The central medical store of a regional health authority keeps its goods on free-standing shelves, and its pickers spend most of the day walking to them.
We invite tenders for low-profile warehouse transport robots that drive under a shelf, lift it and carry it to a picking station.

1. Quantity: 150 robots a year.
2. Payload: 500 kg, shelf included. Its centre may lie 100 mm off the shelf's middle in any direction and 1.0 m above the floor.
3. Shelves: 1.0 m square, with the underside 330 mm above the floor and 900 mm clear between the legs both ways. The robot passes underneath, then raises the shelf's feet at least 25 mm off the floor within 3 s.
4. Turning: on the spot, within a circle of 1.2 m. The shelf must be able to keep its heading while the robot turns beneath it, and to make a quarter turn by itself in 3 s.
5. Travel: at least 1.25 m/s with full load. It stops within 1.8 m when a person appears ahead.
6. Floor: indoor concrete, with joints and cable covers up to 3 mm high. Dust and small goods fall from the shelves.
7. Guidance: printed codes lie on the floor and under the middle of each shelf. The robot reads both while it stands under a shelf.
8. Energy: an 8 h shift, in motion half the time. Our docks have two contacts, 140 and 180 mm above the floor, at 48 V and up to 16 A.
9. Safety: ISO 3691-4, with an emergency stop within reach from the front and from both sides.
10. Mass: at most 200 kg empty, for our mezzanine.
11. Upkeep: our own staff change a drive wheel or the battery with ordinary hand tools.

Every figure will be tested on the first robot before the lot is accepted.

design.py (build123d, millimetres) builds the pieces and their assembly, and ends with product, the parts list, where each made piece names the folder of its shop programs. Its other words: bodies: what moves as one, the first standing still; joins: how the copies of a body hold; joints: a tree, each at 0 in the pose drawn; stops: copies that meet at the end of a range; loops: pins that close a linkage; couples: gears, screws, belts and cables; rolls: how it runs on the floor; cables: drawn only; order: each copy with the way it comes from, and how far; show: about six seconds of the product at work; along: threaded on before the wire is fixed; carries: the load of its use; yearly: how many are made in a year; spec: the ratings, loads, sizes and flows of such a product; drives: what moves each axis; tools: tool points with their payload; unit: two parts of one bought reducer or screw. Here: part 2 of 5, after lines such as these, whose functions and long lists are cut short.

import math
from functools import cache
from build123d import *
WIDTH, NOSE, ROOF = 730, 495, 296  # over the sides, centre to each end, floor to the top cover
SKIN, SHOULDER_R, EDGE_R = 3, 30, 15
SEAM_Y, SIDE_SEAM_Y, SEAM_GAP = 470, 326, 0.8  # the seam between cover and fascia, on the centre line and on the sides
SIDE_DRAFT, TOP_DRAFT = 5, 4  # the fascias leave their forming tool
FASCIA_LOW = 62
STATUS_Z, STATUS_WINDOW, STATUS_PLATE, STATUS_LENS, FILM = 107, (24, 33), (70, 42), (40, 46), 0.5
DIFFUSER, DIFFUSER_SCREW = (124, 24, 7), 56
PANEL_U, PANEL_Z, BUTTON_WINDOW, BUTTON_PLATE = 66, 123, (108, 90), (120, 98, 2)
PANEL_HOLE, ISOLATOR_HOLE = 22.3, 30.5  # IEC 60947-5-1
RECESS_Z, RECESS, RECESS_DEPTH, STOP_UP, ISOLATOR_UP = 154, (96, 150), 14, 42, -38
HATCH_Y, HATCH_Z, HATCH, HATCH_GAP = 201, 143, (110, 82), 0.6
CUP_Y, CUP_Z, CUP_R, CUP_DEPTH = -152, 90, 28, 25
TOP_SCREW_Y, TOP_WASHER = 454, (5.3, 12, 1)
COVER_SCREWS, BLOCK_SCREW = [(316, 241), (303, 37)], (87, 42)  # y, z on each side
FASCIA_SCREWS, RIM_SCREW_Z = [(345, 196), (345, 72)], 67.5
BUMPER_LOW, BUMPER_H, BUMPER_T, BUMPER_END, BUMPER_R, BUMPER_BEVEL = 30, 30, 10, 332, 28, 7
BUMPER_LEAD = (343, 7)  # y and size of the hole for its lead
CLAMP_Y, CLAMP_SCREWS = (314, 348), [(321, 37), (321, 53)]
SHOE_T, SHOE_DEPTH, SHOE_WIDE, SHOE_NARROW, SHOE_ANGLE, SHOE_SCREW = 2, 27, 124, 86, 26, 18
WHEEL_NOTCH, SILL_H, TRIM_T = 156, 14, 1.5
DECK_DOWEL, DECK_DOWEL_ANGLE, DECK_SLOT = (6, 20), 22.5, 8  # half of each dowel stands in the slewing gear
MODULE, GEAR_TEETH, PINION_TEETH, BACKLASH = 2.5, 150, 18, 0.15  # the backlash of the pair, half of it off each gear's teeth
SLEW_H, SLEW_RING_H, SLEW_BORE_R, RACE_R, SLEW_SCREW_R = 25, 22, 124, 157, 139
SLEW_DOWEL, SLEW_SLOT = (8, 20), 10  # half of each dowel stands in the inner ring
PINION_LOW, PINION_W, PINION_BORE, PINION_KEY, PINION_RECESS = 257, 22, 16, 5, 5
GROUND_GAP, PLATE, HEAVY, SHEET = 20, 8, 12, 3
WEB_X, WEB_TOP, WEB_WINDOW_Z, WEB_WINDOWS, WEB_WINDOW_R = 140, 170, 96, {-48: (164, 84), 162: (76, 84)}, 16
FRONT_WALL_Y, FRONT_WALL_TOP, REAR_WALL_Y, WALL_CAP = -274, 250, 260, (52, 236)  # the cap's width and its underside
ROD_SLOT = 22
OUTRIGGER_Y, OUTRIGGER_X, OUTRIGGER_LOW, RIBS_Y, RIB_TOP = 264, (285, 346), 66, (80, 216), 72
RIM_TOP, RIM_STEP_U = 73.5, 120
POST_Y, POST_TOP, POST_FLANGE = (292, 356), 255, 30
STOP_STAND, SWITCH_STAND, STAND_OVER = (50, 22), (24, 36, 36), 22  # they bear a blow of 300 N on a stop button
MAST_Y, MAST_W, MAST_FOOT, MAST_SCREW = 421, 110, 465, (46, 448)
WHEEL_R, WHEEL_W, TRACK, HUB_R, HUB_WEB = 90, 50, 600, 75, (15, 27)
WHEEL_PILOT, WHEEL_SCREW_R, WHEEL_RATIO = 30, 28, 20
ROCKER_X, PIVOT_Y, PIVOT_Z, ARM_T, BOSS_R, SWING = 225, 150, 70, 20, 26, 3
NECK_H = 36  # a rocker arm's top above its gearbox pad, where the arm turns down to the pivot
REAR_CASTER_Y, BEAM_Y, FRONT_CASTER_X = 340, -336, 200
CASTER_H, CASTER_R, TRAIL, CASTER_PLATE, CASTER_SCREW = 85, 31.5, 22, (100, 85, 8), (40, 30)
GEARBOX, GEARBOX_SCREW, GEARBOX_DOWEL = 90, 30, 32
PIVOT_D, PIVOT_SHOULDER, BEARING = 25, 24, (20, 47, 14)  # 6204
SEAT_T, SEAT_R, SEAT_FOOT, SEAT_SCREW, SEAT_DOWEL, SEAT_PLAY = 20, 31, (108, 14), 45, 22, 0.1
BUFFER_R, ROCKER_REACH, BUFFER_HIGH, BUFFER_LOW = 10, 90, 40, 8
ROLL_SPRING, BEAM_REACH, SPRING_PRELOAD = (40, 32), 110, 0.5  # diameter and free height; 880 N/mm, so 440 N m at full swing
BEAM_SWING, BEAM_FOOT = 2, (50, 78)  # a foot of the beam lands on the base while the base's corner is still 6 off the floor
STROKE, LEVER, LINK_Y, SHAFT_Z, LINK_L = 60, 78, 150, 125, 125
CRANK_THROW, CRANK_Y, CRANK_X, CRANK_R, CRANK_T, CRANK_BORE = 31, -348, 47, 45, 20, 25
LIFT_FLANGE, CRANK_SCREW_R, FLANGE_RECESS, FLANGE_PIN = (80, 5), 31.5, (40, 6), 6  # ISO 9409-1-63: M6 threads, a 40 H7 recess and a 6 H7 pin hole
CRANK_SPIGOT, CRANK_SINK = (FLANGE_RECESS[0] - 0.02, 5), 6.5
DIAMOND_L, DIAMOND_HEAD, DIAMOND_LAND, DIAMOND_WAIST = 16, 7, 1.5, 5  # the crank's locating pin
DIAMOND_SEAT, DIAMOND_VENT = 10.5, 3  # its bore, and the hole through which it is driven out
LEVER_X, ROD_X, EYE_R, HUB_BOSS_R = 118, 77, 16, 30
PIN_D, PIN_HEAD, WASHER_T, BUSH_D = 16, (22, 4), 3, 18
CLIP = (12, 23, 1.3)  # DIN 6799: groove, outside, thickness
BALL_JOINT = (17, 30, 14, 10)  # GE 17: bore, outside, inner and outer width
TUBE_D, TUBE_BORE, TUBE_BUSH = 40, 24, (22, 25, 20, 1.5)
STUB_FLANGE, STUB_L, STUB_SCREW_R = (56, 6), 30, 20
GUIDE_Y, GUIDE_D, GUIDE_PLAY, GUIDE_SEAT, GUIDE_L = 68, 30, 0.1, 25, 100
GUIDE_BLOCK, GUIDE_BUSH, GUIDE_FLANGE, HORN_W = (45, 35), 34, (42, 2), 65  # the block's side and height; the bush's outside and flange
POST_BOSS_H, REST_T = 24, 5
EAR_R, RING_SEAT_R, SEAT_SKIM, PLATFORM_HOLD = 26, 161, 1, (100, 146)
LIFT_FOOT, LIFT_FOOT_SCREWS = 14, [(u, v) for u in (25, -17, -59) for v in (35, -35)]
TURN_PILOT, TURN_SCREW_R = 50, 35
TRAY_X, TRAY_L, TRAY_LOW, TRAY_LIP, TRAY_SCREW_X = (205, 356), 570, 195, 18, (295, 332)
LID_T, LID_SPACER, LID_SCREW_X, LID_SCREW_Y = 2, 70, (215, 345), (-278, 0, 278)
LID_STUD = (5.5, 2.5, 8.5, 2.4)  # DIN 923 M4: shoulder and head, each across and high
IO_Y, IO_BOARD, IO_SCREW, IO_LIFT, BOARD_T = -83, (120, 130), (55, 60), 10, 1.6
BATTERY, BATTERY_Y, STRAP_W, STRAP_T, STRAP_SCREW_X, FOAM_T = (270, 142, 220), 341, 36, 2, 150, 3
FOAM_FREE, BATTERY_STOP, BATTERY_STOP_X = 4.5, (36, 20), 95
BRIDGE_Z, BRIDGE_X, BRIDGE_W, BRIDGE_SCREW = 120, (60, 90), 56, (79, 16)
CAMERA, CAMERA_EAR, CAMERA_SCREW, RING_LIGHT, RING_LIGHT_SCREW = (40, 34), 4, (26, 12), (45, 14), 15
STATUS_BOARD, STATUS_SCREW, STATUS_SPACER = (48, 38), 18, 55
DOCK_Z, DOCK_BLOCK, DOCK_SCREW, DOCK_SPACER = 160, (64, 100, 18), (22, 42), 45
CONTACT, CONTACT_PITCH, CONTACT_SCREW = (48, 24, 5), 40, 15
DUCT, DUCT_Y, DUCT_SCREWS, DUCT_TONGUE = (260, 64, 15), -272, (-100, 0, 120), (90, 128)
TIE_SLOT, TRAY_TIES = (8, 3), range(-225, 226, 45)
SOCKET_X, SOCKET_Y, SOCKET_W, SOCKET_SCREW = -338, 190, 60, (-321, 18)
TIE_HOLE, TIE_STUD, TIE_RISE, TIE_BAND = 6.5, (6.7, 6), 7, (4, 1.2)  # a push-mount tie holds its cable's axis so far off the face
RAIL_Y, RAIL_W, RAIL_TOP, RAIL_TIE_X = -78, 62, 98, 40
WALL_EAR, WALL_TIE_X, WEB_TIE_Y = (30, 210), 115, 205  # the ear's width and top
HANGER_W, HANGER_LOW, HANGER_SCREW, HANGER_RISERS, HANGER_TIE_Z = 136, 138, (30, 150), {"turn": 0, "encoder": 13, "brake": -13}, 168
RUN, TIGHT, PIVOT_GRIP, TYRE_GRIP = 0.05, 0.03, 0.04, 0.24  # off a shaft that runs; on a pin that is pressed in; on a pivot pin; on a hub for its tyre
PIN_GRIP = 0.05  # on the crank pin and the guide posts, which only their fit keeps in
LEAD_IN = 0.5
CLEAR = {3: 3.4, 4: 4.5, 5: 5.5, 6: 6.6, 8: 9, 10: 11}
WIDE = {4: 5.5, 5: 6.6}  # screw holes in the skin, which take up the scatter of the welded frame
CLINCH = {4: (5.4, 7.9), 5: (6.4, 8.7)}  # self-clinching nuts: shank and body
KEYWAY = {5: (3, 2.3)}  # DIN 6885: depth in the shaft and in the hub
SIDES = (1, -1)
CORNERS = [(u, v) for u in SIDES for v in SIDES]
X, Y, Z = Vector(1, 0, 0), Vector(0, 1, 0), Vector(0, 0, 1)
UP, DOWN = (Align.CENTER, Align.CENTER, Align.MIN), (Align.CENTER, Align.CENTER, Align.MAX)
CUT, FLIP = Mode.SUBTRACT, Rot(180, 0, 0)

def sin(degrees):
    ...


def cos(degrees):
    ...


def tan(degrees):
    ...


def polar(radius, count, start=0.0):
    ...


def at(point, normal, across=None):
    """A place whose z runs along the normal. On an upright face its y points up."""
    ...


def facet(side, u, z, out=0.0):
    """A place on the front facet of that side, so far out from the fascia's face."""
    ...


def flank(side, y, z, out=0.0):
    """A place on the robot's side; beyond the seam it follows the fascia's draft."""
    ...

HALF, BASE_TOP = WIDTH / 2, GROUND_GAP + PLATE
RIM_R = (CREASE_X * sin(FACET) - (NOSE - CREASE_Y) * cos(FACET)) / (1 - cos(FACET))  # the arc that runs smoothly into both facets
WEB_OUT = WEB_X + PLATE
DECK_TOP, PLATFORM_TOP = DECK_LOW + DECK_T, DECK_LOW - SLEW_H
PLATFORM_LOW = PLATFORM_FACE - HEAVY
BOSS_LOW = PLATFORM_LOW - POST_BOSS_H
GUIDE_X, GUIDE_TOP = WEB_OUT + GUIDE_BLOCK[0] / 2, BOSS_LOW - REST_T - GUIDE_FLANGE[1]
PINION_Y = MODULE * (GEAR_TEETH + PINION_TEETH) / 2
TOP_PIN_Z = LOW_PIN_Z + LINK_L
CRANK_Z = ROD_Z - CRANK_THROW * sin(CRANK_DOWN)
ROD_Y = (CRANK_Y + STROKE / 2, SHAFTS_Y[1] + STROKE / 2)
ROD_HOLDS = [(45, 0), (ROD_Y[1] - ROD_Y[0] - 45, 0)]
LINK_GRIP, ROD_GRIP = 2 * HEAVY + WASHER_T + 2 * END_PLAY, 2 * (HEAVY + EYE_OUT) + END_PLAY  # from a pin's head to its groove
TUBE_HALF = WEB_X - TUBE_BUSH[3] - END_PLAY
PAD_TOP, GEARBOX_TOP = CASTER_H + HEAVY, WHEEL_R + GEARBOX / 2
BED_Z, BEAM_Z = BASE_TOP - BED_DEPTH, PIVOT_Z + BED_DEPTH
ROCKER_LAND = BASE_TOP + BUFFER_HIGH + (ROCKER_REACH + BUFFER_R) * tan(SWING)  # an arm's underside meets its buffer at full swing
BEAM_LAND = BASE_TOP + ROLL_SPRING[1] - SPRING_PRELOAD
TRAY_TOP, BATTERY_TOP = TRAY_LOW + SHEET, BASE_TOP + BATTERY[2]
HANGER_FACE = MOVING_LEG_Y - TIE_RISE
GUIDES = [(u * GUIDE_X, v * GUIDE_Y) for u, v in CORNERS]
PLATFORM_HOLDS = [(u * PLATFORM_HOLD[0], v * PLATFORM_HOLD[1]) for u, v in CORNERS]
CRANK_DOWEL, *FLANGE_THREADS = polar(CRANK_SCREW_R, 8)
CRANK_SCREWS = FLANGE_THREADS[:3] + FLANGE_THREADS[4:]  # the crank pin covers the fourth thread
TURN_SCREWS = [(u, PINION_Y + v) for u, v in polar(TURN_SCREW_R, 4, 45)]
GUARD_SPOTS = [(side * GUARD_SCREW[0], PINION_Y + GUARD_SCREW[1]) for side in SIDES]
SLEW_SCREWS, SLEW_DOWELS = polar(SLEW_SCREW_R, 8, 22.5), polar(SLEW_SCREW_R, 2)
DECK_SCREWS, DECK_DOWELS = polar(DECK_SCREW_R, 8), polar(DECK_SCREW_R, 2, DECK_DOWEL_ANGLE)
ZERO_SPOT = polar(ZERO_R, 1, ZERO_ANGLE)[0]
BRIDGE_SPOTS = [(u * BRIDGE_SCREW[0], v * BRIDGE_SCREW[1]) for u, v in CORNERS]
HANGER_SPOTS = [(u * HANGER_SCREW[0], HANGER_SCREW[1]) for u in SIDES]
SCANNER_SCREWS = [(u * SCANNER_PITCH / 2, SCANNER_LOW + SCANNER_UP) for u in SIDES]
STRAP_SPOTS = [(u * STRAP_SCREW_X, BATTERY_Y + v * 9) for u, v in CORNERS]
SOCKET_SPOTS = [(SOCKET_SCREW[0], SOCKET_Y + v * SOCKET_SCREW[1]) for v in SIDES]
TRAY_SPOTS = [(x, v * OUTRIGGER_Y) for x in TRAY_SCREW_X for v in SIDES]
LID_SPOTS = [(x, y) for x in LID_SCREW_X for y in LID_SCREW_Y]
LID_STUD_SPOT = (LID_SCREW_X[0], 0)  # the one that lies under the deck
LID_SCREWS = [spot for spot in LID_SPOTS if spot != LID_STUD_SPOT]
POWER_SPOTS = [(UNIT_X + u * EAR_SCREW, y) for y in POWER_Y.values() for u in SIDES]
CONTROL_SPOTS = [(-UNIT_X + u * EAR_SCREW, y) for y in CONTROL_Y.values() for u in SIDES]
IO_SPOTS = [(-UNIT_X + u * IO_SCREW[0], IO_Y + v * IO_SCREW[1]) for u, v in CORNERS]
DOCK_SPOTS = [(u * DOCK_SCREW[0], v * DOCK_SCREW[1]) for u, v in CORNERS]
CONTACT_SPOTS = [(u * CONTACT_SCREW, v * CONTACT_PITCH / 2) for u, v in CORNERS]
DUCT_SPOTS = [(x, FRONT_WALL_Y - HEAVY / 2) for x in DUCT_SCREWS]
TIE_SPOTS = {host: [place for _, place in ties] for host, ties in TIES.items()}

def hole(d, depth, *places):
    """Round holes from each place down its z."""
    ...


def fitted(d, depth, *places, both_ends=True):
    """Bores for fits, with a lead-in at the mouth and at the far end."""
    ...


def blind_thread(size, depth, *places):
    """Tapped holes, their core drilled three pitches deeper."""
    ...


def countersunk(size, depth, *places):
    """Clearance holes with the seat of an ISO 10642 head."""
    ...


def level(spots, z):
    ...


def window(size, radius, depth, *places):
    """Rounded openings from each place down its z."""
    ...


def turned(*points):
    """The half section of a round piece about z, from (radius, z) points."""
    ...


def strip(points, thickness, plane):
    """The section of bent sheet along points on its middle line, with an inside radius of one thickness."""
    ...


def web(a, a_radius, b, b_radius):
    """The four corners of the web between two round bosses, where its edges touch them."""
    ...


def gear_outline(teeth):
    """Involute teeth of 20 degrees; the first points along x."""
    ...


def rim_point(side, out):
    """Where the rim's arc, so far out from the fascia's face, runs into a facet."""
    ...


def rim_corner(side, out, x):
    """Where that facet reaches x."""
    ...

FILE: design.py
def make_front_wall():
    """Carries the lift gearmotor; the connecting rod passes through its slot, even if the crank runs right round."""
    with BuildPart() as wall:
        with BuildSketch(Plane.XZ):
            with Locations((0, BASE_TOP)):
                Rectangle(2 * WEB_OUT, FRONT_WALL_TOP - BASE_TOP, align=(Align.CENTER, Align.MIN))
            with Locations((ROD_X, CRANK_Z)):
                SlotOverall(2 * (WALL_CAP[1] - CRANK_Z), ROD_SLOT, rotation=90, mode=CUT)
            with Locations((-50, 88)):
                RectangleRounded(100, 56, 24, mode=CUT)
        extrude(amount=HEAVY)
        hole(CLEAR[10], HEAVY, *[at((x, 0, CRANK_Z + z), Y) for x, z in LIFT_FOOT_SCREWS])
        blind_thread(5, 12, *[(x, -HEAVY / 2, FRONT_WALL_TOP) for x in DUCT_SCREWS])
    return wall.part


def make_wall_cap():
    """Welded behind the front wall's top edge: it bridges the rod's slot and leads the rod's pull into both webs."""
    with BuildPart() as cap:
        Box(2 * WEB_X, WALL_CAP[0], PLATE, align=(Align.CENTER, Align.MIN, Align.MIN))
    return cap.part


def make_rear_wall():
    """The fixed legs of the lift's cable loops are tied to it, and leave along its two ears."""
    width, top = WALL_EAR
    with BuildPart() as wall:
        with BuildSketch(Plane.XZ) as face:
            with Locations((0, (BASE_TOP + WEB_TOP) / 2)):
                Rectangle(2 * WEB_X, WEB_TOP - BASE_TOP)
                RectangleRounded(2 * WEB_X - 70, WEB_TOP - BASE_TOP - 60, 24, mode=CUT)
            with Locations(*[(side * WALL_TIE_X, top) for side in SIDES]):
                Rectangle(width, top - WEB_TOP, align=(Align.CENTER, Align.MAX))
            fillet([v for v in face.vertices() if v.Y > WEB_TOP - 1 and abs(v.X) < WEB_X - 1], 5)
        extrude(amount=-PLATE)
        hole(TIE_HOLE, PLATE, *[Pos(0, -REAR_WALL_Y) * place for place in TIE_SPOTS["Rear wall-1"]])
    return wall.part


def make_outrigger():
    """Stiffens the base beside a rocker and carries a tray. The rocker passes over its low part."""
    near, far = OUTRIGGER_X
    with BuildPart() as plate:
        with BuildSketch(Plane.XZ) as side:
            Polygon((WEB_OUT, BASE_TOP), (far, BASE_TOP), (far, TRAY_LOW), (near, TRAY_LOW), (near, OUTRIGGER_LOW), (WEB_OUT, OUTRIGGER_LOW), align=None)
            fillet([v for v in side.vertices() if abs(v.X - near) < 1 and v.Y < TRAY_LOW - 1], 12)
            with Locations(((near + far) / 2, 116)):
                SlotOverall(110, far - near - 30, rotation=90, mode=CUT)
        extrude(amount=PLATE / 2, both=True)
        blind_thread(4, 10, *[(x, 0, TRAY_LOW) for x in TRAY_SCREW_X])
    return plate.part


def make_rib():
    """One on each side of a rocker's seats leads their load into the web."""
    with BuildPart() as rib:
        with BuildSketch(Plane.XZ):
            end = ROCKER_X + PIVOT_SHOULDER + 12
            Polygon((WEB_OUT, BASE_TOP), (end, BASE_TOP), (end, BASE_TOP + 18), (WEB_OUT, RIB_TOP), align=None)
        extrude(amount=PLATE / 2, both=True)
    return rib.part


def make_battery_stop():
    """Welded on the base behind the battery. So low that the battery lifts over it and leaves rearward under the deck; its slope leads it in."""
    length, height = BATTERY_STOP
    with BuildPart() as stop:
        with BuildSketch(Plane.YZ):
            Polygon((0, 0), (length, 0), (length, 6), (12, height), (3, height), (0, height - 6), align=None)
        extrude(amount=PLATE / 2, both=True)
    return stop.part


def make_rim():
    """Rolled strip at each end of the base: it holds the fascia's lower edge, and backs the bumper round both corners as far as the posts."""
    height, centre, faces = RIM_TOP - BASE_TOP, RIM_R - NOSE, (-SKIN, -SKIN - SHEET)
    with BuildPart() as rim:
        with BuildSketch(Plane.XY.offset(BASE_TOP)):
            with BuildLine():
                for side in SIDES:
                    tips = [(side * (HALF + out), -BUMPER_END) for out in faces]
                    Line(*tips)
                    for out, tip in zip(faces, tips):
                        FilletPolyline(rim_point(side, out), rim_corner(side, out, HALF + out), tip, radius=BUMPER_R + SKIN + out)
                for out in faces:
                    ThreePointArc(rim_point(1, out), (0, -NOSE - out), rim_point(-1, out))
            make_face()
        extrude(amount=height)
        for side in SIDES:  # the corners pass under the fascia
            with Locations(facet(side, RIM_STEP_U, BUMPER_LOW + BUMPER_H)):
                Box(3 * BUMPER_R, height, 3 * BUMPER_R, align=(Align.MIN if side > 0 else Align.MAX, Align.MIN, Align.MAX), mode=CUT)
        with BuildSketch(Plane.XY.offset(BASE_TOP)):  # the shoes pass under it
            for turn, width in ((0, SHOE_WIDE), (SHOE_ANGLE, SHOE_NARROW), (-SHOE_ANGLE, SHOE_NARROW)):
                half = math.degrees((width / 2 + 2) / RIM_R)
                Polygon((0, centre), *[Vector(0, centre) + Vector(0, -2 * RIM_R).rotate(Axis.Z, turn + side * half) for side in (-1, 1)], align=None)
        extrude(amount=SHOE_T + 1, mode=CUT)
        hole(CLINCH[4][0], 2 * SKIN + SHEET, *[facet(side, PANEL_U, RIM_SCREW_Z) for side in SIDES])
        hole(BUMPER_LEAD[1], SHEET, *[at((side * (HALF - SKIN), -BUMPER_LEAD[0], BUMPER_LOW + BUMPER_H / 2), X * side) for side in SIDES])
    return rim.part


def make_corner_post():
    """At +x, +y: takes the screws of the cover's side, the fascia's side and a bumper clamp."""
    middle, (near, far) = HALF - SKIN - SHEET / 2, POST_Y
    path = [(middle - POST_FLANGE, near), (middle, near), (middle, SIDE_SEAM_Y), (middle - (far - SIDE_SEAM_Y) * tan(SIDE_DRAFT), far)]
    with BuildPart() as post:
        extrude(strip(path, SHEET, Plane.XY.offset(BASE_TOP)), amount=POST_TOP - BASE_TOP, dir=Z)
        with Locations(flank(1, BUMPER_END - 1, BASE_TOP)):  # the rim's end lies in this notch
            Box(far - near, FASCIA_LOW - BASE_TOP, 4 * SHEET, align=(Align.MIN, Align.MIN, Align.MAX), mode=CUT)
        hole(CLINCH[5][0], 2 * SKIN + SHEET, *[flank(1, y, z) for y, z in COVER_SCREWS + FASCIA_SCREWS])
        hole(CLINCH[4][0], 2 * SKIN + SHEET, *[flank(1, y, z) for y, z in CLAMP_SCREWS])
    return post.part


def make_mirrored_corner_post():
    with BuildPart() as post:
        add(mirror(make_corner_post(), Plane.YZ, mode=Mode.PRIVATE))
    return post.part


def make_stop_stand():
    """A channel, welded on the base, for a side's stop button. Its face is y = 0."""
    (width, flange), middle, button = STOP_STAND, SHEET / 2, CUP_Z - BASE_TOP
    path = [(middle - width / 2, flange), (middle - width / 2, middle), (width / 2 - middle, middle), (width / 2 - middle, flange)]
    with BuildPart() as stand:
        extrude(strip(path, SHEET, Plane.XY), amount=button + STAND_OVER, dir=Z)
        hole(PANEL_HOLE, SHEET, at((0, 0, button), -Y))
    return stand.part


def make_switch_stand():
    """An angle, welded on the base, for the front stop button and the main switch. Its face is y = 0; its foot leaves room for a shoe."""
    (left, right, flange), middle, centre = SWITCH_STAND, SHEET / 2, RECESS_Z - BASE_TOP
    with BuildPart() as stand:
        extrude(strip([(-left, middle), (right, middle), (right, flange)], SHEET, Plane.XY), amount=centre + STOP_UP + STAND_OVER, dir=Z)
        with BuildSketch(Plane.XZ):
            Polygon((-left, 0), (10 - left, 0), (10 - left, 6), (-left, 40), align=None)
        extrude(amount=-SHEET, mode=CUT)
        hole(PANEL_HOLE, SHEET, at((0, 0, centre + STOP_UP), -Y))
        hole(ISOLATOR_HOLE, SHEET, at((0, 0, centre + ISOLATOR_UP), -Y))
    return stand.part


def make_mast():
    """Props the cover's end. The front one carries the scanner and the status lamps, the rear one the charge contacts."""
    back, top = -MAST_Y - SHEET / 2, ROOF - SKIN
    path = [(-MAST_FOOT, BASE_TOP + SHEET / 2), (back, BASE_TOP + SHEET / 2), (back, top - SHEET / 2), (-TOP_SCREW_Y - 12, top - SHEET / 2)]
    with BuildPart() as mast:
        extrude(strip(path, SHEET, Plane.YZ), amount=MAST_W / 2, both=True)
        with BuildSketch(Plane.XZ):
            waist = DOCK_BLOCK[0] / 2
            Polygon((-MAST_W / 2, 0), (MAST_W / 2, 0), (MAST_W / 2, 70), (waist, 125), (waist, ROOF), (-waist, ROOF), (-waist, 125), (-MAST_W / 2, 70), align=None)
        extrude(amount=NOSE, mode=Mode.INTERSECT)
        hole(CLEAR[6], SHEET, *[(side * MAST_SCREW[0], -MAST_SCREW[1], BASE_TOP + SHEET) for side in SIDES])
        hole(CLINCH[5][0], SHEET, (0, -TOP_SCREW_Y, top))
        hole(CLEAR[3], SHEET, *[at((x, -MAST_Y, z), Y) for x, z in SCANNER_SCREWS + [(side * STATUS_SCREW, STATUS_Z) for side in SIDES]])
        hole(CLEAR[4], SHEET, *[at((x, -MAST_Y, DOCK_Z + z), Y) for x, z in DOCK_SPOTS])
    return mast.part


# ================================================================ running gear
def make_rocker_arm():
    """About its pivot, x to the rear: over the gearbox in front, over the caster behind. The wheel takes three fifths of the pivot's load."""
    front, rear = -PIVOT_Y - GEARBOX / 2 + 7, REAR_CASTER_Y - PIVOT_Y + 35
    over, land, pad = GEARBOX_TOP + HEAVY - PIVOT_Z, ROCKER_LAND - PIVOT_Z, PAD_TOP - PIVOT_Z
    neck, heel = -PIVOT_Y + GEARBOX / 2 + 8, REAR_CASTER_Y - PIVOT_Y - CASTER_PLATE[1] / 2 - 8
    with BuildPart() as arm:
        with BuildSketch() as side:
            Polygon((front, over), (neck, over), (-16, -BOSS_R), (14, -BOSS_R), (ROCKER_REACH - 15, land), (ROCKER_REACH + 14, land), (heel, pad), (rear, pad),
                    (rear, pad + 12), (heel - 6, pad + 22), (-4, 32), (neck + 14, over + NECK_H), (front, over + 12), align=None)
            fillet([v for v in side.vertices() if front + 1 < v.X < rear - 1], 6)
        extrude(amount=ARM_T / 2, both=True)
        fitted(PIVOT_D, ARM_T, Pos(0, 0, ARM_T / 2))
    return arm.part


def make_caster_beam():
    """About its pivot; a front caster hangs under each end. It lies on two springs, through which the casters hold the frame upright, and its feet end the swing."""
    end, land, pad = FRONT_CASTER_X + 35, BEAM_LAND - BEAM_Z, PAD_TOP - BEAM_Z
    near, far = (BEAM_REACH + side * (ROLL_SPRING[0] / 2 + 6) for side in (-1, 1))
    foot = [(x, (BASE_TOP - BEAM_Z + x * sin(BEAM_SWING)) / cos(BEAM_SWING)) for x in BEAM_FOOT]
    half = [(16, -BOSS_R), *foot, (near, land), (far, land), (far + 4, pad), (end, pad), (end, pad + 14), (far - 11, pad + 24), (20, 34)]
    with BuildPart() as beam:
        with BuildSketch() as side:
            Polygon(*half, *[(-x, y) for x, y in reversed(half)], align=None)
            fillet([v for v in side.vertices() if abs(v.X) < end - 1], 6)
        extrude(amount=ARM_T / 2, both=True)
        fitted(PIVOT_D, ARM_T, Pos(0, 0, ARM_T / 2))
    return beam.part


def make_gearbox_pad():
    with BuildPart() as pad:
        with BuildSketch():
            RectangleRounded(GEARBOX, GEARBOX, 8)
        extrude(amount=HEAVY)
        hole(CLEAR[10], HEAVY, *[(u * GEARBOX_SCREW, v * GEARBOX_SCREW, HEAVY) for u, v in CORNERS])
        fitted(8 - TIGHT, HEAVY, *[Pos(side * GEARBOX_DOWEL, 0, HEAVY) for side in SIDES])
    return pad.part


def make_caster_pad():
    with BuildPart() as pad:
        with BuildSketch():
            RectangleRounded(*CASTER_PLATE[:2], 8)
        extrude(amount=HEAVY)
        hole(8, HEAVY, *[(u * CASTER_SCREW[0], v * CASTER_SCREW[1], HEAVY) for u, v in CORNERS])
    return pad.part


def make_pivot_pin():
    """Pressed into its arm; a 6204 bearing goes on each end, k5."""
    seat, journal, end = (PIVOT_D + PIVOT_GRIP) / 2, (BEARING[0] + 0.01) / 2, PIVOT_SHOULDER + BEARING[2]
    half = [(journal - 0.6, end), (journal, end - 0.6), (journal, PIVOT_SHOULDER), (seat - 0.6, PIVOT_SHOULDER), (seat, PIVOT_SHOULDER - 0.6)]
    with BuildPart() as pin:
        revolve(turned((0, end), *half, *[(r, -z) for r, z in reversed(half)], (0, -end)), Axis.Z)
    return pin.part


def make_bearing_seat():
    """Its bore opens at z = 0; its foot lies toward -y, and goes over two dowels that set the pivot's line."""
    foot = BED_Z - PIVOT_Z
    with BuildPart() as seat:
        with BuildSketch() as side:
            Circle(SEAT_R)
            with Locations((0, foot)):
                Rectangle(2 * SEAT_R, -foot, align=(Align.CENTER, Align.MIN))
                Rectangle(*SEAT_FOOT, align=(Align.CENTER, Align.MIN))
            fillet([v for v in side.vertices() if abs(v.X) < SEAT_R + 1 and abs(v.Y - foot - SEAT_FOOT[1]) < 1], 7)
        extrude(amount=SEAT_T)
        fitted(BEARING[1], BEARING[2] + SEAT_PLAY, FLIP, both_ends=False)
        hole(BEARING[1] - 7, SEAT_T, (0, 0, SEAT_T))
        hole(CLEAR[8], SEAT_FOOT[1], *[at((u * SEAT_SCREW, foot + SEAT_FOOT[1], SEAT_T / 2), Y) for u in SIDES])
        fitted(6 + TIGHT, 11, *[at((u * SEAT_DOWEL, foot, SEAT_T / 2), -Y) for u in SIDES], both_ends=False)
    return seat.part


def make_wheel_hub():
    """z = 0 is its inner edge. The tyre's steel band is pressed on."""
    rim, inside, bore, (near, far) = HUB_R + TYRE_GRIP / 2, HUB_R - 8, WHEEL_PILOT / 2, HUB_WEB
    with BuildPart() as hub:
        revolve(turned((inside, 0), (rim - 1, 0), (rim, 1), (rim, WHEEL_W - 1), (rim - 1, WHEEL_W), (inside, WHEEL_W), (inside - 4, far), (bore, far),
                       (bore, near + 0.5), (bore + 0.5, near), (inside - 4, near)), Axis.Z)
        hole(CLEAR[8], far - near, *level(polar(WHEEL_SCREW_R, 6), far))
        hole(6, far - near, *level(polar(WHEEL_SCREW_R + 4, 2, 30), far))  # jacking threads
    return hub.part


# ================================================================ lift
def make_torque_tube():
    outside, bore, seat, deep = TUBE_D / 2, TUBE_BORE / 2, TUBE_BUSH[1] / 2, TUBE_HALF - TUBE_BUSH[2] - 2
    half = [(bore, deep), (seat, deep), (seat, TUBE_HALF - LEAD_IN), (seat + LEAD_IN, TUBE_HALF), (outside - 0.5, TUBE_HALF), (outside, TUBE_HALF - 0.5)]
    with BuildPart() as tube:
        revolve(turned(*half, *[(r, -z) for r, z in reversed(half)]), Axis.Z)
    return tube.part


def lever(*tips):
    """Welded on a torque tube, with a pin at each tip."""
    with BuildPart() as plate:
        with BuildSketch():
            Circle(HUB_BOSS_R)
            for tip in tips:
                Polygon(*web((0, 0), HUB_BOSS_R, tip, EYE_R), align=None)
            with Locations(*tips):
                Circle(EYE_R)
        extrude(amount=HEAVY)
        hole(TUBE_D + 0.2, HEAVY, (0, 0, HEAVY))
        fitted(PIN_D, HEAVY, *level(tips, HEAVY))
    return plate.part


def make_bell_crank():
    return lever((LEVER, 0), (0, -LEVER))


def make_drive_arm():
    """Two of them make a fork for the connecting rod."""
    return lever((0, LEVER))


def link(length, far_radius, far_bore, both_ends=True):
    """A bar with a bush's bore at the origin and a second eye along x."""
    with BuildPart() as bar:
        with BuildSketch():
            Circle(EYE_R)
            Rectangle(length, 1.25 * EYE_R, align=(Align.MIN, Align.CENTER))
            with Locations((length, 0)):
                Circle(far_radius)
        extrude(amount=HEAVY / 2, both=True)
        for d, x in ((BUSH_D, 0), (far_bore, length)):
            fitted(d, HEAVY, Pos(x, 0, HEAVY / 2), both_ends=both_ends)
    return bar.part


def make_lift_link():
    return link(LINK_L, EYE_R, BUSH_D)


def make_tie_link():
    return link(2 * LINK_Y, EYE_R, BUSH_D)


def make_connecting_rod():
    with BuildPart() as rod_bar:
        add(link(ROD_Y[1] - ROD_Y[0], BALL_JOINT[1] / 2 + 8, BALL_JOINT[1] - TIGHT, both_ends=False))
        hole(CLEAR[5], HEAVY, *level(ROD_HOLDS, HEAVY / 2))  # for the boring fixture's screws
    return rod_bar.part


def clip_end(radius, z):
    """A pin's end beyond z: the groove of an E-clip and a lead-in."""
    groove = z + CLIP[2] + 0.3
    return [(radius, z), (CLIP[0] / 2, z), (CLIP[0] / 2, groove), (radius, groove), (radius, z + 4), (radius - 0.8, z + 4.8), (0, z + 4.8)]


def headed_pin(grip, *seat):
    """Its head bears at z = 0, and its clip sits so far along."""
    (head, height), journal = PIN_HEAD, (PIN_D - RUN) / 2
    with BuildPart() as pin:
        revolve(turned((0, -height), (head / 2 - 0.5, -height), (head / 2, 0.5 - height), (head / 2, 0), *seat, *clip_end(journal, grip)), Axis.Z)
    return pin.part


def make_link_pin():
    """Pressed into a lever or a lug up to its head; a link runs on the rest."""
    seat = (PIN_D + TIGHT) / 2
    return headed_pin(LINK_GRIP, (seat, 0), (seat, HEAVY - 0.5), ((PIN_D - RUN) / 2, HEAVY))


def make_rod_pin():
    """Pushed by hand through both drive arms and the rod's small end."""
    return headed_pin(ROD_GRIP, ((PIN_D - RUN) / 2, 0))


def make_crank_pin():
    """Pressed into the crank up to its collar at z = 0."""
    seat, journal, collar = (BALL_JOINT[0] + PIN_GRIP) / 2, (BALL_JOINT[0] - 0.02) / 2, ROD_X - BALL_JOINT[2] / 2 - CRANK_X - CRANK_T
    with BuildPart() as pin:
        revolve(turned((0, 1 - CRANK_T), (seat - 0.6, 1 - CRANK_T), (seat, 1.6 - CRANK_T), (seat, 0), (seat + 2, 0), (seat + 2, collar), (journal, collar),
                       *clip_end(journal, collar + BALL_JOINT[2] + 0.1)), Axis.Z)
    return pin.part

def make_crank():
    """Screwed flat on the reducer's output flange, its spigot in the flange's recess. Its pin lies along -x, its dowel along +x.
    The spigot centres it; the dowel is a diamond pin, pressed in with its lands square to the radius, so that it only clocks it.
    Six M6 screws of class 12.9, at 16 N m, grip 430 N m by friction alone; the full load asks 165, and the dowel takes the rest of the peak."""
    spigot, length = CRANK_SPIGOT
    with BuildPart() as crank:
        Cylinder(CRANK_R, CRANK_T, align=UP)
        Cylinder(spigot / 2, length, align=DOWN)
        hole(CRANK_BORE, CRANK_T + length, (0, 0, CRANK_T))
        chamfer([e for e in crank.edges().filter_by(GeomType.CIRCLE) if e.radius > CRANK_R - 1 or e.radius > CRANK_BORE / 2 + 1 and e.center().Z < -1], LEAD_IN)
        fitted(BALL_JOINT[0], CRANK_T, Pos(-CRANK_THROW, 0, CRANK_T), both_ends=False)
        fitted(FLANGE_PIN - TIGHT, DIAMOND_SEAT, Pos(*CRANK_DOWEL) * FLIP, both_ends=False)  # its shoulder keeps the pin from walking out
        with Locations((*CRANK_DOWEL, DIAMOND_SEAT)):  # the drill's point
            Cone((FLANGE_PIN - TIGHT) / 2, 0, FLANGE_PIN / 2 * tan(31), align=UP, mode=CUT)
        hole(DIAMOND_VENT, CRANK_T, (*CRANK_DOWEL, CRANK_T))
        hole(CLEAR[6], CRANK_T, *level(CRANK_SCREWS, CRANK_T))
        hole(11, CRANK_SINK, *level(CRANK_SCREWS, CRANK_T))
    return crank.part


def make_stub_shaft():
    """Its flange lies on the web at z = 0; the shaft runs on into the torque tube."""
    shaft, flange, top = (TUBE_BUSH[0] - RUN) / 2, STUB_FLANGE[0] / 2, STUB_FLANGE[1]
    with BuildPart() as stub:
        revolve(turned((0, -STUB_L), (shaft - 1, -STUB_L), (shaft, 1 - STUB_L), (shaft, 0), (flange, 0), (flange, top - 0.5), (flange - 0.5, top), (0, top)), Axis.Z)
        countersunk(5, top, *level(polar(STUB_SCREW_R, 4, 45), top))
    return stub.part


def make_guide_post():
    """Pressed up through a boss into the platform as far as its shoulder at z = 0; it runs in a bush of the frame."""
    radius, seat, top = (GUIDE_D - GUIDE_PLAY) / 2, (GUIDE_SEAT + PIN_GRIP) / 2, PLATFORM_TOP - BOSS_LOW
    with BuildPart() as post:
        revolve(turned((0, -GUIDE_L), (radius - 1, -GUIDE_L), (radius, 1 - GUIDE_L), (radius, 0), (seat, 0), (seat, top - 1), (seat - 1, top), (0, top)), Axis.Z)
    return post.part


def make_post_boss():
    """Welded under the platform; it gives a guide post its long seat."""
    with BuildPart() as boss:
        Cylinder(TUBE_D / 2, POST_BOSS_H, align=UP)
        fitted(GUIDE_SEAT, POST_BOSS_H, FLIP, both_ends=False)
    return boss.part


def make_guide_block():
    """Welded on a horn of a web. The four are bored in one set-up once the frame is welded."""
    side, height = GUIDE_BLOCK
    with BuildPart() as block:
        Box(side, side, height, align=DOWN)
        fitted(GUIDE_BUSH, height, Pos(), both_ends=False)
    return block.part


def make_platform():
    """Carries the slewing ring on a milled seat, and the turn drive; at each corner an ear takes a lug and a guide post.
    One of the ring's dowels places it, in a round hole; the other only clocks it, in a slot along their line."""
    dowel, seat = SLEW_DOWEL[0] + TIGHT, HEAVY - SEAT_SKIM
    with BuildPart() as platform:
        with BuildSketch():
            Circle(RACE_R + 3)
            for u, v in CORNERS:
                lug, post = (u * (LEVER_X + HEAVY / 2), v * LINK_Y), (u * GUIDE_X, v * GUIDE_Y)
                for corners in (web((0, 0), 105, lug, EAR_R), web((0, 0), 105, post, EAR_R), web(lug, EAR_R, post, EAR_R)):
                    Polygon(*corners, align=None)
                with Locations(lug, post):
                    Circle(EAR_R)
            with Locations((-10, PINION_Y + 38)):
                RectangleRounded(130, 130, 20, align=(Align.CENTER, Align.MAX))
            Circle(SLEW_BORE_R - 2, mode=CUT)
        extrude(amount=HEAVY)
        hole(2 * RING_SEAT_R, SEAT_SKIM, (0, 0, HEAVY))
        hole(GUIDE_SEAT, HEAVY, *level(GUIDES, HEAVY))
        hole(4, HEAVY, *level(GUARD_SPOTS + HANGER_SPOTS, HEAVY))
        hole(8, HEAVY, *level(SLEW_SCREWS, HEAVY))
        fitted(dowel, seat, Pos(*SLEW_DOWELS[0], seat), both_ends=False)
        with BuildSketch():
            with Locations(SLEW_DOWELS[1]):
                SlotOverall(SLEW_SLOT, dowel)
        extrude(amount=seat, mode=CUT)
        chamfer(platform.edges(Select.LAST).group_by(Axis.Z)[-1], LEAD_IN)
        fitted(TURN_PILOT, HEAVY, Pos(0, PINION_Y) * FLIP, both_ends=False)
        countersunk(6, HEAVY, *level(TURN_SCREWS, HEAVY))
        hole(12.5, HEAVY, *level([ZERO_SPOT], HEAVY))  # for the zero switch
        hole(CLEAR[8], HEAVY, *level(PLATFORM_HOLDS, HEAVY))  # for the milling fixture's screws
    return platform.part


def make_platform_lug():
    with BuildPart() as lug:
        with BuildSketch():
            Circle(EYE_R)
            Rectangle(2 * EYE_R, PLATFORM_LOW - TOP_PIN_Z, align=(Align.CENTER, Align.MIN))
        extrude(amount=HEAVY)
        fitted(PIN_D, HEAVY, Pos(0, 0, HEAVY))
    return lug.part


# ================================================================ carriers of the electrics
def tray(side, nuts, standoffs=()):
    """Lies on two outriggers. Its outer lip stands up; the cables that go down to the drives are tied to its inner lip."""
    (near, far), middle = TRAY_X, TRAY_LOW + SHEET / 2
    path = [(side * x, z) for x, z in ((near, TRAY_LOW - TRAY_LIP + 2), (near, middle), (far, middle), (far, TRAY_TOP + TRAY_LIP))]
    with BuildPart() as sheet:
        extrude(strip(path, SHEET, Plane.XZ), amount=TRAY_L / 2, both=True)
        hole(CLEAR[4], SHEET, *[(side * x, y, TRAY_TOP) for x, y in TRAY_SPOTS + LID_SPOTS])
        hole(CLINCH[4][0], SHEET, *level(nuts, TRAY_TOP))
        window(TIE_SLOT, 1, 2 * SHEET, *[at((side * (near - SHEET), y, TRAY_LOW - TRAY_LIP + 7), X * -side) for y in TRAY_TIES])
        if standoffs:
            hole(4.2, SHEET, *level(standoffs, TRAY_TOP))
    return sheet.part


def make_power_tray():
    return tray(1, POWER_SPOTS)


def make_control_tray():
    return tray(-1, CONTROL_SPOTS, IO_SPOTS)


def make_tray_lid():
    """Over a tray: it holds the harness down, 12 below the turning deck, and sheds what falls through the gap round the deck.
    Under the deck it has a slot that slides under a stud, so that it comes off sideways with the deck down."""
    near, far = TRAY_X
    with BuildPart() as lid:
        with BuildSketch():
            with Locations(((near + far) / 2, 0)):
                RectangleRounded(far - near, TRAY_L, 6)
            with Locations((near, 0)):
                SlotCenterToCenter(2 * (LID_STUD_SPOT[0] - near), LID_STUD[0] + 0.5, mode=CUT)
                Rectangle(10, 10, rotation=45, mode=CUT)  # lead-in
        extrude(amount=LID_T)
        hole(WIDE[4], LID_T, *level(LID_SCREWS, LID_T))
    return lid.part


def hat(inside, foot, height, thickness):
    """The middle line of a hat section that stands on z = 0."""
    leg, low, high = inside + thickness / 2, thickness / 2, height + thickness / 2
    return [(-foot, low), (-leg, low), (-leg, high), (leg, high), (leg, low), (foot, low)]


def make_camera_bridge():
    top = BRIDGE_Z - BASE_TOP
    with BuildPart() as bridge:
        extrude(strip(hat(*BRIDGE_X, top, SHEET), SHEET, Plane.XZ), amount=BRIDGE_W / 2, both=True)
        hole(CLEAR[5], SHEET, *level(BRIDGE_SPOTS, SHEET))
        hole(CLEAR[4], SHEET, *[(u * CAMERA_SCREW[0], v * CAMERA_SCREW[1], top + SHEET) for u, v in CORNERS])
    return bridge.part


def make_cable_rail():
    """Stands in the middle of the lift bay; the cables that cross the bay are tied to it, 35 above the tie links."""
    with BuildPart() as rail:
        extrude(strip(hat(*BRIDGE_X, RAIL_TOP - SHEET - BASE_TOP, SHEET), SHEET, Plane.XZ), amount=RAIL_W / 2, both=True)
        hole(CLEAR[5], SHEET, *level(BRIDGE_SPOTS, SHEET))
        hole(TIE_HOLE, SHEET, *[Pos(0, -RAIL_Y, -BASE_TOP) * place for place in TIE_SPOTS["Cable rail-1"]])
    return rail.part


def make_loop_hanger():
    """Hangs under the platform, ahead of the turn motor; the moving legs of the four cable loops are tied to it, so that no pull reaches a plug."""
    plate, flange = HANGER_FACE - SHEET / 2, PLATFORM_LOW - SHEET / 2
    with BuildPart() as hanger:
        extrude(strip([(plate, HANGER_LOW), (plate, flange), (HANGER_SCREW[1] + 9, flange)], SHEET, Plane.YZ), amount=HANGER_W / 2, both=True)
        fillet(hanger.edges().filter_by(Axis.Y).group_by(Axis.Z)[0], 5)
        hole(CLEAR[4], SHEET, *level(HANGER_SPOTS, PLATFORM_LOW))
        hole(TIE_HOLE, SHEET, *TIE_SPOTS["Loop hanger-1"])
    return hanger.part


def make_battery_strap():
    """Presses the battery down through a foam pad."""
    with BuildPart() as strap:
        extrude(strip(hat(BATTERY[0] / 2 + 1, STRAP_SCREW_X + 9, BATTERY[2] + FOAM_T, STRAP_T), STRAP_T, Plane.XZ), amount=STRAP_W / 2, both=True)
        hole(CLEAR[5], STRAP_T, *[(x, y - BATTERY_Y, STRAP_T) for x, y in STRAP_SPOTS])
    return strap.part


def make_cable_duct():
    """The looms that cross the robot are tied to it, on top of the front wall. Its tongue keeps fingers and the lift motor's cable off the crank."""
    length, width, height = DUCT
    path = [(-DUCT_TONGUE[1], STRAP_T / 2), (width / 2, STRAP_T / 2), (width / 2, height)]
    with BuildPart() as duct:
        extrude(strip(path, STRAP_T, Plane.YZ), amount=length / 2, both=True)
        with BuildSketch() as plan:
            with Locations((0, -width / 2)):
                Rectangle(length, 2 * width, align=(Align.CENTER, Align.MIN))
            with Locations((CRANK_X + CRANK_T, 0)):
                Rectangle(*DUCT_TONGUE, align=(Align.CENTER, Align.MAX))
            fillet([v for v in plan.vertices() if v.Y < 0], 6)
        extrude(amount=height, mode=Mode.INTERSECT)
        hole(CLEAR[5], STRAP_T, *[(x, y - DUCT_Y, STRAP_T) for x, y in DUCT_SPOTS])
        window(TIE_SLOT, 1, STRAP_T, *[Pos(x, side * 18, STRAP_T) for x in (-80, 0, 80) for side in SIDES])
        hole(TIE_HOLE, STRAP_T, *[Pos(0, -DUCT_Y, -FRONT_WALL_TOP) * place for place in TIE_SPOTS["Cable duct-1"]])
    return duct.part


def make_socket_bracket():
    """Holds the hand-charging socket behind the hatch."""
    top = HATCH_Z - BASE_TOP
    with BuildPart() as bracket:
        extrude(strip([(SHEET / 2, top + 28), (SHEET / 2, SHEET / 2), (30, SHEET / 2)], SHEET, Plane.XZ), amount=SOCKET_W / 2, both=True)
        hole(CLEAR[5], SHEET, *[(x - SOCKET_X, y - SOCKET_Y, SHEET) for x, y in SOCKET_SPOTS])
        hole(PANEL_HOLE, SHEET, at((0, 0, top), -X))
    return bracket.part


def make_contact_block():
    """Insulates the two charge contacts; a lead comes to each through the hole behind it."""
    top = DOCK_BLOCK[2]
    with BuildPart() as block:
        with BuildSketch():
            RectangleRounded(*DOCK_BLOCK[:2], 5)
        extrude(amount=top)
        hole(CLEAR[4], top, *level(DOCK_SPOTS, top))
        hole(8, 6, *level(DOCK_SPOTS, top))
        hole(4, top, *level(CONTACT_SPOTS, top))
        hole(10, top, *[(0, side * CONTACT_PITCH / 2, top) for side in SIDES])
    return block.part


def make_charge_contact():
    with BuildPart() as contact:
        with BuildSketch():
            RectangleRounded(*CONTACT[:2], 3)
        extrude(amount=CONTACT[2])
        countersunk(4, CONTACT[2], *[(side * CONTACT_SCREW, 0, CONTACT[2]) for side in SIDES])
        hole(4.2, CONTACT[2], (0, 0, CONTACT[2]))  # its lead is soldered in
    return contact.part


def board(size, screws):
    with BuildPart() as laminate:
        with BuildSketch():
            RectangleRounded(*size, 5)
        extrude(amount=BOARD_T)
        hole(3.2, BOARD_T, *level(screws, BOARD_T))
    return laminate.part


def make_io_board():
    return board(IO_BOARD, [(u * IO_SCREW[0], v * IO_SCREW[1]) for u, v in CORNERS])


def make_light_board():
    return board(DIFFUSER[:2], [(side * DIFFUSER_SCREW, 0) for side in SIDES])


def make_status_board():
    return board(STATUS_BOARD, [(side * STATUS_SCREW, 0) for side in SIDES])


def make_ring_light_board():
    with BuildPart() as laminate:
        Cylinder(RING_LIGHT[0], BOARD_T, align=UP)
        hole(2 * RING_LIGHT[1], BOARD_T, (0, 0, BOARD_T))
        hole(3.2, BOARD_T, *[(u * RING_LIGHT_SCREW, v * RING_LIGHT_SCREW, BOARD_T) for u, v in CORNERS])
    return laminate.part


# ================================================================ bought: standard parts
CAP_HEAD = {3: (5.5, 2.5), 4: (7, 3), 5: (8.5, 4), 6: (10, 5), 8: (13, 6), 10: (16, 8)}  # ISO 4762: head, key
BUTTON_HEAD = {3: (5.7, 2), 4: (7.6, 2.5), 5: (9.5, 3)}  # ISO 7380: head, key
SUNK_KEY = {4: 2.5, 5: 3, 6: 4}


def hexagon(across_flats, low, high, mode=Mode.ADD):
    with BuildSketch(Plane.XY.offset(low)) as outline:
        RegularPolygon(across_flats / 2, 6, major_radius=False)
    extrude(outline.sketch, amount=high - low, mode=mode)


def rod(d, low, high, *spots, mode=Mode.ADD):
    """A cylinder along z at each spot."""
    with Locations(*level(spots or [(0, 0)], low)):
        Cylinder(d / 2, high - low, align=UP, mode=mode)


def slab(size, low, high, radius=2, spot=(0, 0)):
    """A block with round upright corners."""
    with BuildSketch(Plane.XY.offset(low)) as outline:
        with Locations(spot):
            RectangleRounded(*size, radius)
    extrude(outline.sketch, amount=high - low)


@cache
def make_screw(name):
    """A socket screw by its name, such as "ISO4762 M4x12"."""
    standard, size = name.split(" M")
    d, length = map(int, size.split("x"))
    r, tip = d / 2, min(0.12 * d, 0.6)
    if standard == "ISO4762":
        (head, key), top = CAP_HEAD[d], d
        outline = [(r, 0), (head / 2, 0), (head / 2, 0.9 * d), (0.45 * head, top)]
    elif standard == "ISO7380":
        (head, key), top = BUTTON_HEAD[d], 0.55 * d
        outline = [(r, 0), (head / 2, 0), (head / 2, 0.15 * top), (0.45 * head, 0.4 * top), (0.36 * head, 0.75 * top), (0.62 * key, top)]
    else:
        key, top, outline = SUNK_KEY[d], 0, [(r, -0.62 * d), (1.12 * d, 0)]
    with BuildPart() as screw:
        revolve(turned((0, -length), (r - tip, -length), (r, tip - length), *outline, (0, top)), Axis.Z)
        hexagon(key, top - 0.4 * d, top, CUT)
    return screw.part


@cache
def make_ring(bore, outside, height):
    """Washers, plain bushes, bearing rings and magnets."""
    with BuildPart() as ring:
        rod(outside, 0, height)
        if bore:
            rod(bore, 0, height, mode=CUT)
    return ring.part


@cache
def make_nut(thread, across_flats, height):
    """Nuts and hexagon spacers."""
    with BuildPart() as nut:
        hexagon(across_flats, 0, height)
        rod(thread, 0, height, mode=CUT)
    return nut.part


@cache
def make_clinch_nut(thread):
    shank, body = CLINCH[thread]
    with BuildPart() as nut:
        rod(body, 0, 2)
        rod(shank, -0.9, 0)
        rod(thread, -0.9, 2, mode=CUT)
    return nut.part


@cache
def make_dowel(d, length):
    with BuildPart() as dowel:
        rod(d, 0, length)
        chamfer(dowel.edges().filter_by(GeomType.CIRCLE), d / 10)
    return dowel.part


def make_diamond_pin():
    """Its head, from z = 0, is relieved to two lands at +y and -y: it bears along y, and leaves 0.06 each way along x. Its round shank is pressed in."""
    radius, land, waist = (FLANGE_PIN - TIGHT) / 2, DIAMOND_LAND / 2, DIAMOND_WAIST / 2
    corner = math.sqrt(radius**2 - land**2)
    with BuildPart() as pin:
        with BuildSketch():
            with BuildLine():
                for side in SIDES:
                    Polyline((side * land, corner), (side * waist, 0), (side * land, -corner))
                    ThreePointArc((land, side * corner), (0, side * radius), (-land, side * corner))
            make_face()
        extrude(amount=DIAMOND_HEAD)
        rod(FLANGE_PIN, DIAMOND_HEAD, DIAMOND_L)
        add(make_dowel(FLANGE_PIN, DIAMOND_L), mode=Mode.INTERSECT)
    return pin.part


def make_clip():
    with BuildPart() as clip:
        rod(CLIP[1], 0, CLIP[2])
        rod(CLIP[0], 0, CLIP[2], mode=CUT)
        Box(CLIP[1], 0.87 * CLIP[0], CLIP[2], align=(Align.MIN, Align.CENTER, Align.MIN), mode=CUT)
    return clip.part


@cache
def make_key(width, height, length):
    """DIN 6885 B, along z, its height along x."""
    with BuildPart() as key:
        Box(height, width, length, align=(Align.MIN, Align.CENTER, Align.CENTER))
    return key.part


@cache
def make_edge_guard(size):
    """A rubber strip that lines a web's window."""
    with BuildPart() as lining:
        with BuildSketch():
            RectangleRounded(*size, WEB_WINDOW_R)
            offset(amount=-TRIM_T, mode=CUT)
        extrude(amount=PLATE)
    return lining.part


def make_tube_bush():
    bore, outside, length, flange = TUBE_BUSH
    with BuildPart() as bush:
        rod(outside + TIGHT, -length, 0)
        rod(outside + 7, 0, flange)
        rod(bore, -length, flange, mode=CUT)
    return bush.part


def make_guide_bush():
    """Its flange lies on the guide block at z = 0."""
    length, (flange, top) = GUIDE_BLOCK[1], GUIDE_FLANGE
    with BuildPart() as bush:
        rod(GUIDE_BUSH + TIGHT, -length, 0)
        rod(flange, 0, top)
        fitted(GUIDE_D, length + top, Pos(0, 0, top))
    return bush.part


def make_ball_joint_ball():
    bore, outside, width, _ = BALL_JOINT
    with BuildPart() as ball:
        Sphere(outside / 2 - 2.5)
        Box(outside, outside, width, mode=Mode.INTERSECT)
        rod(bore, -width, width, mode=CUT)
    return ball.part


def make_ball_joint_race():
    _, outside, _, width = BALL_JOINT
    with BuildPart() as race:
        Cylinder(outside / 2, width)
        Sphere(outside / 2 - 2.5 + RUN, mode=CUT)
    return race.part


@cache
def make_buffer(height):
    """Rubber stop on an M6 stud."""
    with BuildPart() as buffer:
        rod(2 * BUFFER_R, 0, height)
        rod(6, -PLATE + 0.5, 0)
    return buffer.part


def make_roll_spring():
    """Polyurethane between two steel plates, on an M8 stud. Drawn at its free height."""
    with BuildPart() as spring:
        rod(ROLL_SPRING[0], 0, ROLL_SPRING[1])
        rod(8, -PLATE + 0.5, 0)
    return spring.part


def make_lid_stud():
    """Its shoulder bears at z = 0."""
    shoulder, length, head, height = LID_STUD
    with BuildPart() as stud:
        rod(4, -6, 0)
        rod(shoulder, 0, length)
        rod(head, length, length + height)
        with Locations((0, 0, length + height)):
            Box(head, 1.2, height / 2, align=DOWN, mode=CUT)
    return stud.part


@cache
def make_cable_tie(d):
    """Closed round a cable that runs along x."""
    (width, thickness), (fins, length) = TIE_BAND, TIE_STUD
    with BuildPart() as tie:
        rod(fins, -length, 0)
        chamfer(tie.edges().group_by(Axis.Z)[0], 1)
        slab((9, 9), 0, 1.2)
        slab((width + 2, width), 0, TIE_RISE, 1)
        with Locations(at((0, 0, TIE_RISE), X)):
            Cylinder(d / 2 + thickness, width)
            Cylinder(d / 2, 3 * width, mode=CUT)
    return tie.part


# ================================================================ bought: drives
# Servo motors stand on their flange at z = 0 with the shaft toward +z: flange, length of the stator, of the brake and of the encoder.
TRAVEL_MOTOR, LIFT_MOTOR, TURN_MOTOR = (60, 86, 36, 23), (80, 92, 38, 25), (60, 56, 36, 23)
TRAVEL_NECK, LIFT_GEARBOX, TURN_GEARBOX = 30, (110, 123), (66, 85)
PLUG_OUT, SUN = 12, 12  # a plug stands so far out; a sun gear runs so deep in its planet carrier


def motor_plug(motor, part):
    """The face of the plug for power (on the stator), for the brake or for the encoder; all look along +x."""
    size, stator, brake, encoder = motor
    return at((size / 2 + PLUG_OUT, 0, {"power": -28, "brake": -stator - brake / 2, "encoder": -stator - brake - encoder / 2}[part]), X)


@cache
def make_stator(motor):
    size, length = motor[:2]
    with BuildPart() as stator:
        slab((size, size), -9, 0, 5)
        with BuildSketch(Plane.XY.offset(-length)):
            Rectangle(size, size)
            with Locations(*[(u * size / 2, v * size / 2) for u, v in CORNERS]):
                Circle(size / 6, mode=CUT)
        extrude(amount=length)
        with Locations(motor_plug(motor, "power")):
            Cylinder(8, PLUG_OUT, align=DOWN)
        rod(0.5 * size + 1, 8 - length, -10, mode=CUT)
        rod(14 + 2 * RUN, -length, 0, mode=CUT)
    return stator.part


@cache
def make_rotor(motor, reach):
    """Magnets on a shaft, which runs from the encoder to the sun gear, so far into the gearbox."""
    size, length, brake, _ = motor
    with BuildPart() as rotor:
        rod(14, -length - brake - 6, reach)
        rod(0.5 * size, 8.2 - length, -10.2)
        rod(0.7 * size, -length - 12, -length - 8)  # brake disc
    return rotor.part


@cache
def make_brake(motor):
    size, stator, length, _ = motor
    with BuildPart() as brake:
        slab((size, size), -stator - length, -stator, size / 5)
        with Locations(motor_plug(motor, "brake")):
            Cylinder(5, PLUG_OUT, align=DOWN)
        rod(0.7 * size + 2, -stator - 12.3, -stator - 7.7, mode=CUT)
        rod(15, -stator - length, -stator, mode=CUT)
    return brake.part


@cache
def make_encoder(motor):
    size, stator, brake, length = motor
    with BuildPart() as encoder:
        slab((size, size), -stator - brake - length, -stator - brake, size / 4)
        chamfer(encoder.edges().group_by(Axis.Z)[0], 3)
        with Locations(motor_plug(motor, "encoder")):
            Cylinder(6, PLUG_OUT, align=DOWN)
        rod(16, -stator - brake - 8, -stator - brake, mode=CUT)
    return encoder.part


TRAVEL_FLANGE = TRACK / 2 - WHEEL_W / 2 + HUB_WEB[0] - ROCKER_X
TRAVEL_THREADS = [at((u * GEARBOX_SCREW, w * GEARBOX / 2, v * GEARBOX_SCREW), Y * w) for w in SIDES for u, v in CORNERS]
TRAVEL_INPUT = at((-GEARBOX / 2 - TRAVEL_NECK, 0, 0), X, -Z)


def make_travel_gearbox():
    """Right-angle reducer: the output along +z, the motor toward -x. Either y face can be its top."""
    with BuildPart() as case:
        Box(GEARBOX, GEARBOX, GEARBOX)
        chamfer(case.edges(), 3)
        with Locations(TRAVEL_INPUT):
            Box(TRAVEL_MOTOR[0], TRAVEL_MOTOR[0], TRAVEL_NECK, align=UP)
            Cylinder(7.5, TRAVEL_NECK + GEARBOX / 2, align=UP, mode=CUT)
        rod(44 + 2 * RUN, -34.2, GEARBOX / 2, mode=CUT)
        hole(10, 18, *TRAVEL_THREADS)
        hole(8, 12, *[at((0, w * GEARBOX / 2, side * GEARBOX_DOWEL), Y * w) for w in SIDES for side in SIDES])
    return case.part


def make_travel_output():
    with BuildPart() as output:
        rod(44, -34, TRAVEL_FLANGE)
        rod(76, GEARBOX / 2 + 0.2, TRAVEL_FLANGE)
        rod(WHEEL_PILOT - 0.03, 0, TRAVEL_FLANGE + 8)
        hole(8, 17, *level(polar(WHEEL_SCREW_R, 6), TRAVEL_FLANGE))
    return output.part


LIFT_FACE = CRANK_X - LIFT_FLANGE[1]
LIFT_THREADS = [at((FRONT_WALL_Y - HEAVY - CRANK_Y, z, x - LIFT_FACE), X) for x, z in LIFT_FOOT_SCREWS]


def make_lift_gearbox():
    """Three planetary stages on a foot, which lies toward +x; the output face is z = 0."""
    (d, length), foot = LIFT_GEARBOX, FRONT_WALL_Y - HEAVY - CRANK_Y
    with BuildPart() as case:
        rod(d, 20 - length, 0)
        chamfer(case.edges().filter_by(GeomType.CIRCLE), 3)
        slab((LIFT_MOTOR[0], LIFT_MOTOR[0]), -length, 20 - length, 5)
        slab((LIFT_FOOT + 10, 96), 4 - length, -4, 2, (foot - LIFT_FOOT / 2 - 5, 0))
        rod(LIFT_FLANGE[0] + 2 * RUN, -60.2, 0, mode=CUT)
        rod(LIFT_FLANGE[0] + 12 + 2 * RUN, -22.2, -7.8, mode=CUT)
        rod(15, -length, -60, mode=CUT)
        hole(10, 20, *LIFT_THREADS)
    return case.part


def make_lift_output():
    """The last planet carrier with its crossed-roller bearing and its flange."""
    d, face = LIFT_FLANGE
    with BuildPart() as output:
        rod(d, -60, face)
        rod(d + 12, -22, -8)
        fitted(*FLANGE_RECESS, Pos(0, 0, face), both_ends=False)
        rod(15, -60, -60 + SUN + 1, mode=CUT)
        hole(6, 14, *level(FLANGE_THREADS, face))
        hole(FLANGE_PIN, 7, (*CRANK_DOWEL, face))
    return output.part


TURN_SHOULDER = PINION_LOW - PLATFORM_LOW
TURN_TIP = TURN_SHOULDER + PINION_W - PINION_RECESS - 0.5
PINION_KEY_AT = Pos(PINION_BORE / 2 - KEYWAY[PINION_KEY][0], 0, (TURN_SHOULDER + TURN_TIP) / 2)


def make_turn_gearbox():
    """Two planetary stages; its face lies under the platform at z = 0."""
    size, length = TURN_GEARBOX
    with BuildPart() as case:
        slab((size, size), -20, 0, 5)
        rod(size - 4, 20 - length, -20)
        slab((TURN_MOTOR[0], TURN_MOTOR[0]), -length, 20 - length, 5)
        rod(TURN_PILOT - 0.03, 0, 6)
        rod(20 + 2 * RUN, -22, 6, mode=CUT)
        rod(44.4, -50.2, -21.8, mode=CUT)
        rod(15, -length, -50, mode=CUT)
        hole(6, 14, *level(polar(TURN_SCREW_R, 4, 45), 0))
    return case.part


def make_turn_output():
    with BuildPart() as output:
        rod(44, -50, -22)
        rod(20, -22, TURN_SHOULDER)
        rod(PINION_BORE - 0.02, 0, TURN_TIP)
        rod(15, -50, -50 + SUN + 1, mode=CUT)
        add(PINION_KEY_AT * make_key(PINION_KEY, PINION_KEY, 14), mode=CUT)
        hole(5, 14, (0, 0, TURN_TIP))
    return output.part


def make_slewing_inner_ring():
    """With its row of balls and its seal lips, as one."""
    with BuildPart() as ring:
        rod(2 * RACE_R - 1, 0, SLEW_RING_H)
        with Locations((0, 0, SLEW_H / 2)):
            Torus(RACE_R, 5)
        rod(2 * SLEW_BORE_R, 0, SLEW_RING_H, mode=CUT)
        hole(CLEAR[8], SLEW_RING_H, *level(SLEW_SCREWS, SLEW_RING_H))
        hole(14, 9, *level(SLEW_SCREWS, SLEW_RING_H))
        hole(SLEW_DOWEL[0] - TIGHT, SLEW_DOWEL[1] / 2, *[at((x, y, 0), -Z) for x, y in SLEW_DOWELS])
    return ring.part


def make_slewing_gear():
    with BuildPart() as ring:
        extrude(Pos(0, 0, SLEW_H - SLEW_RING_H) * gear_outline(GEAR_TEETH), amount=SLEW_RING_H, dir=Z)
        rod(2 * RACE_R + 1, 0, SLEW_H, mode=CUT)
        with Locations((0, 0, SLEW_H / 2)):
            Torus(RACE_R, 5 + RUN, mode=CUT)
        hole(6, 16, *level(DECK_SCREWS, SLEW_H))
        hole(DECK_DOWEL[0] - TIGHT, DECK_DOWEL[1] / 2, *level(DECK_DOWELS, SLEW_H))
    return ring.part


def make_tyre():
    """Polyurethane on a steel band."""
    with BuildPart() as tyre:
        rod(2 * WHEEL_R, 0, WHEEL_W)
        fillet(tyre.edges().filter_by(GeomType.CIRCLE), 4)
        rod(2 * HUB_R, 0, WHEEL_W, mode=CUT)
    return tyre.part


CASTER_RACE = CASTER_H - CASTER_PLATE[2]


def make_caster_plate():
    """The caster's three parts share their origin: the floor under the swivel."""
    with BuildPart() as plate:
        slab(CASTER_PLATE[:2], CASTER_RACE, CASTER_H, 8)
        rod(20, CASTER_RACE - 8, CASTER_RACE)
        rod(30, CASTER_RACE - 8, CASTER_RACE - 5)
        hole(CLEAR[8], CASTER_PLATE[2], *[(u * CASTER_SCREW[0], v * CASTER_SCREW[1], CASTER_H) for u, v in CORNERS])
    return plate.part
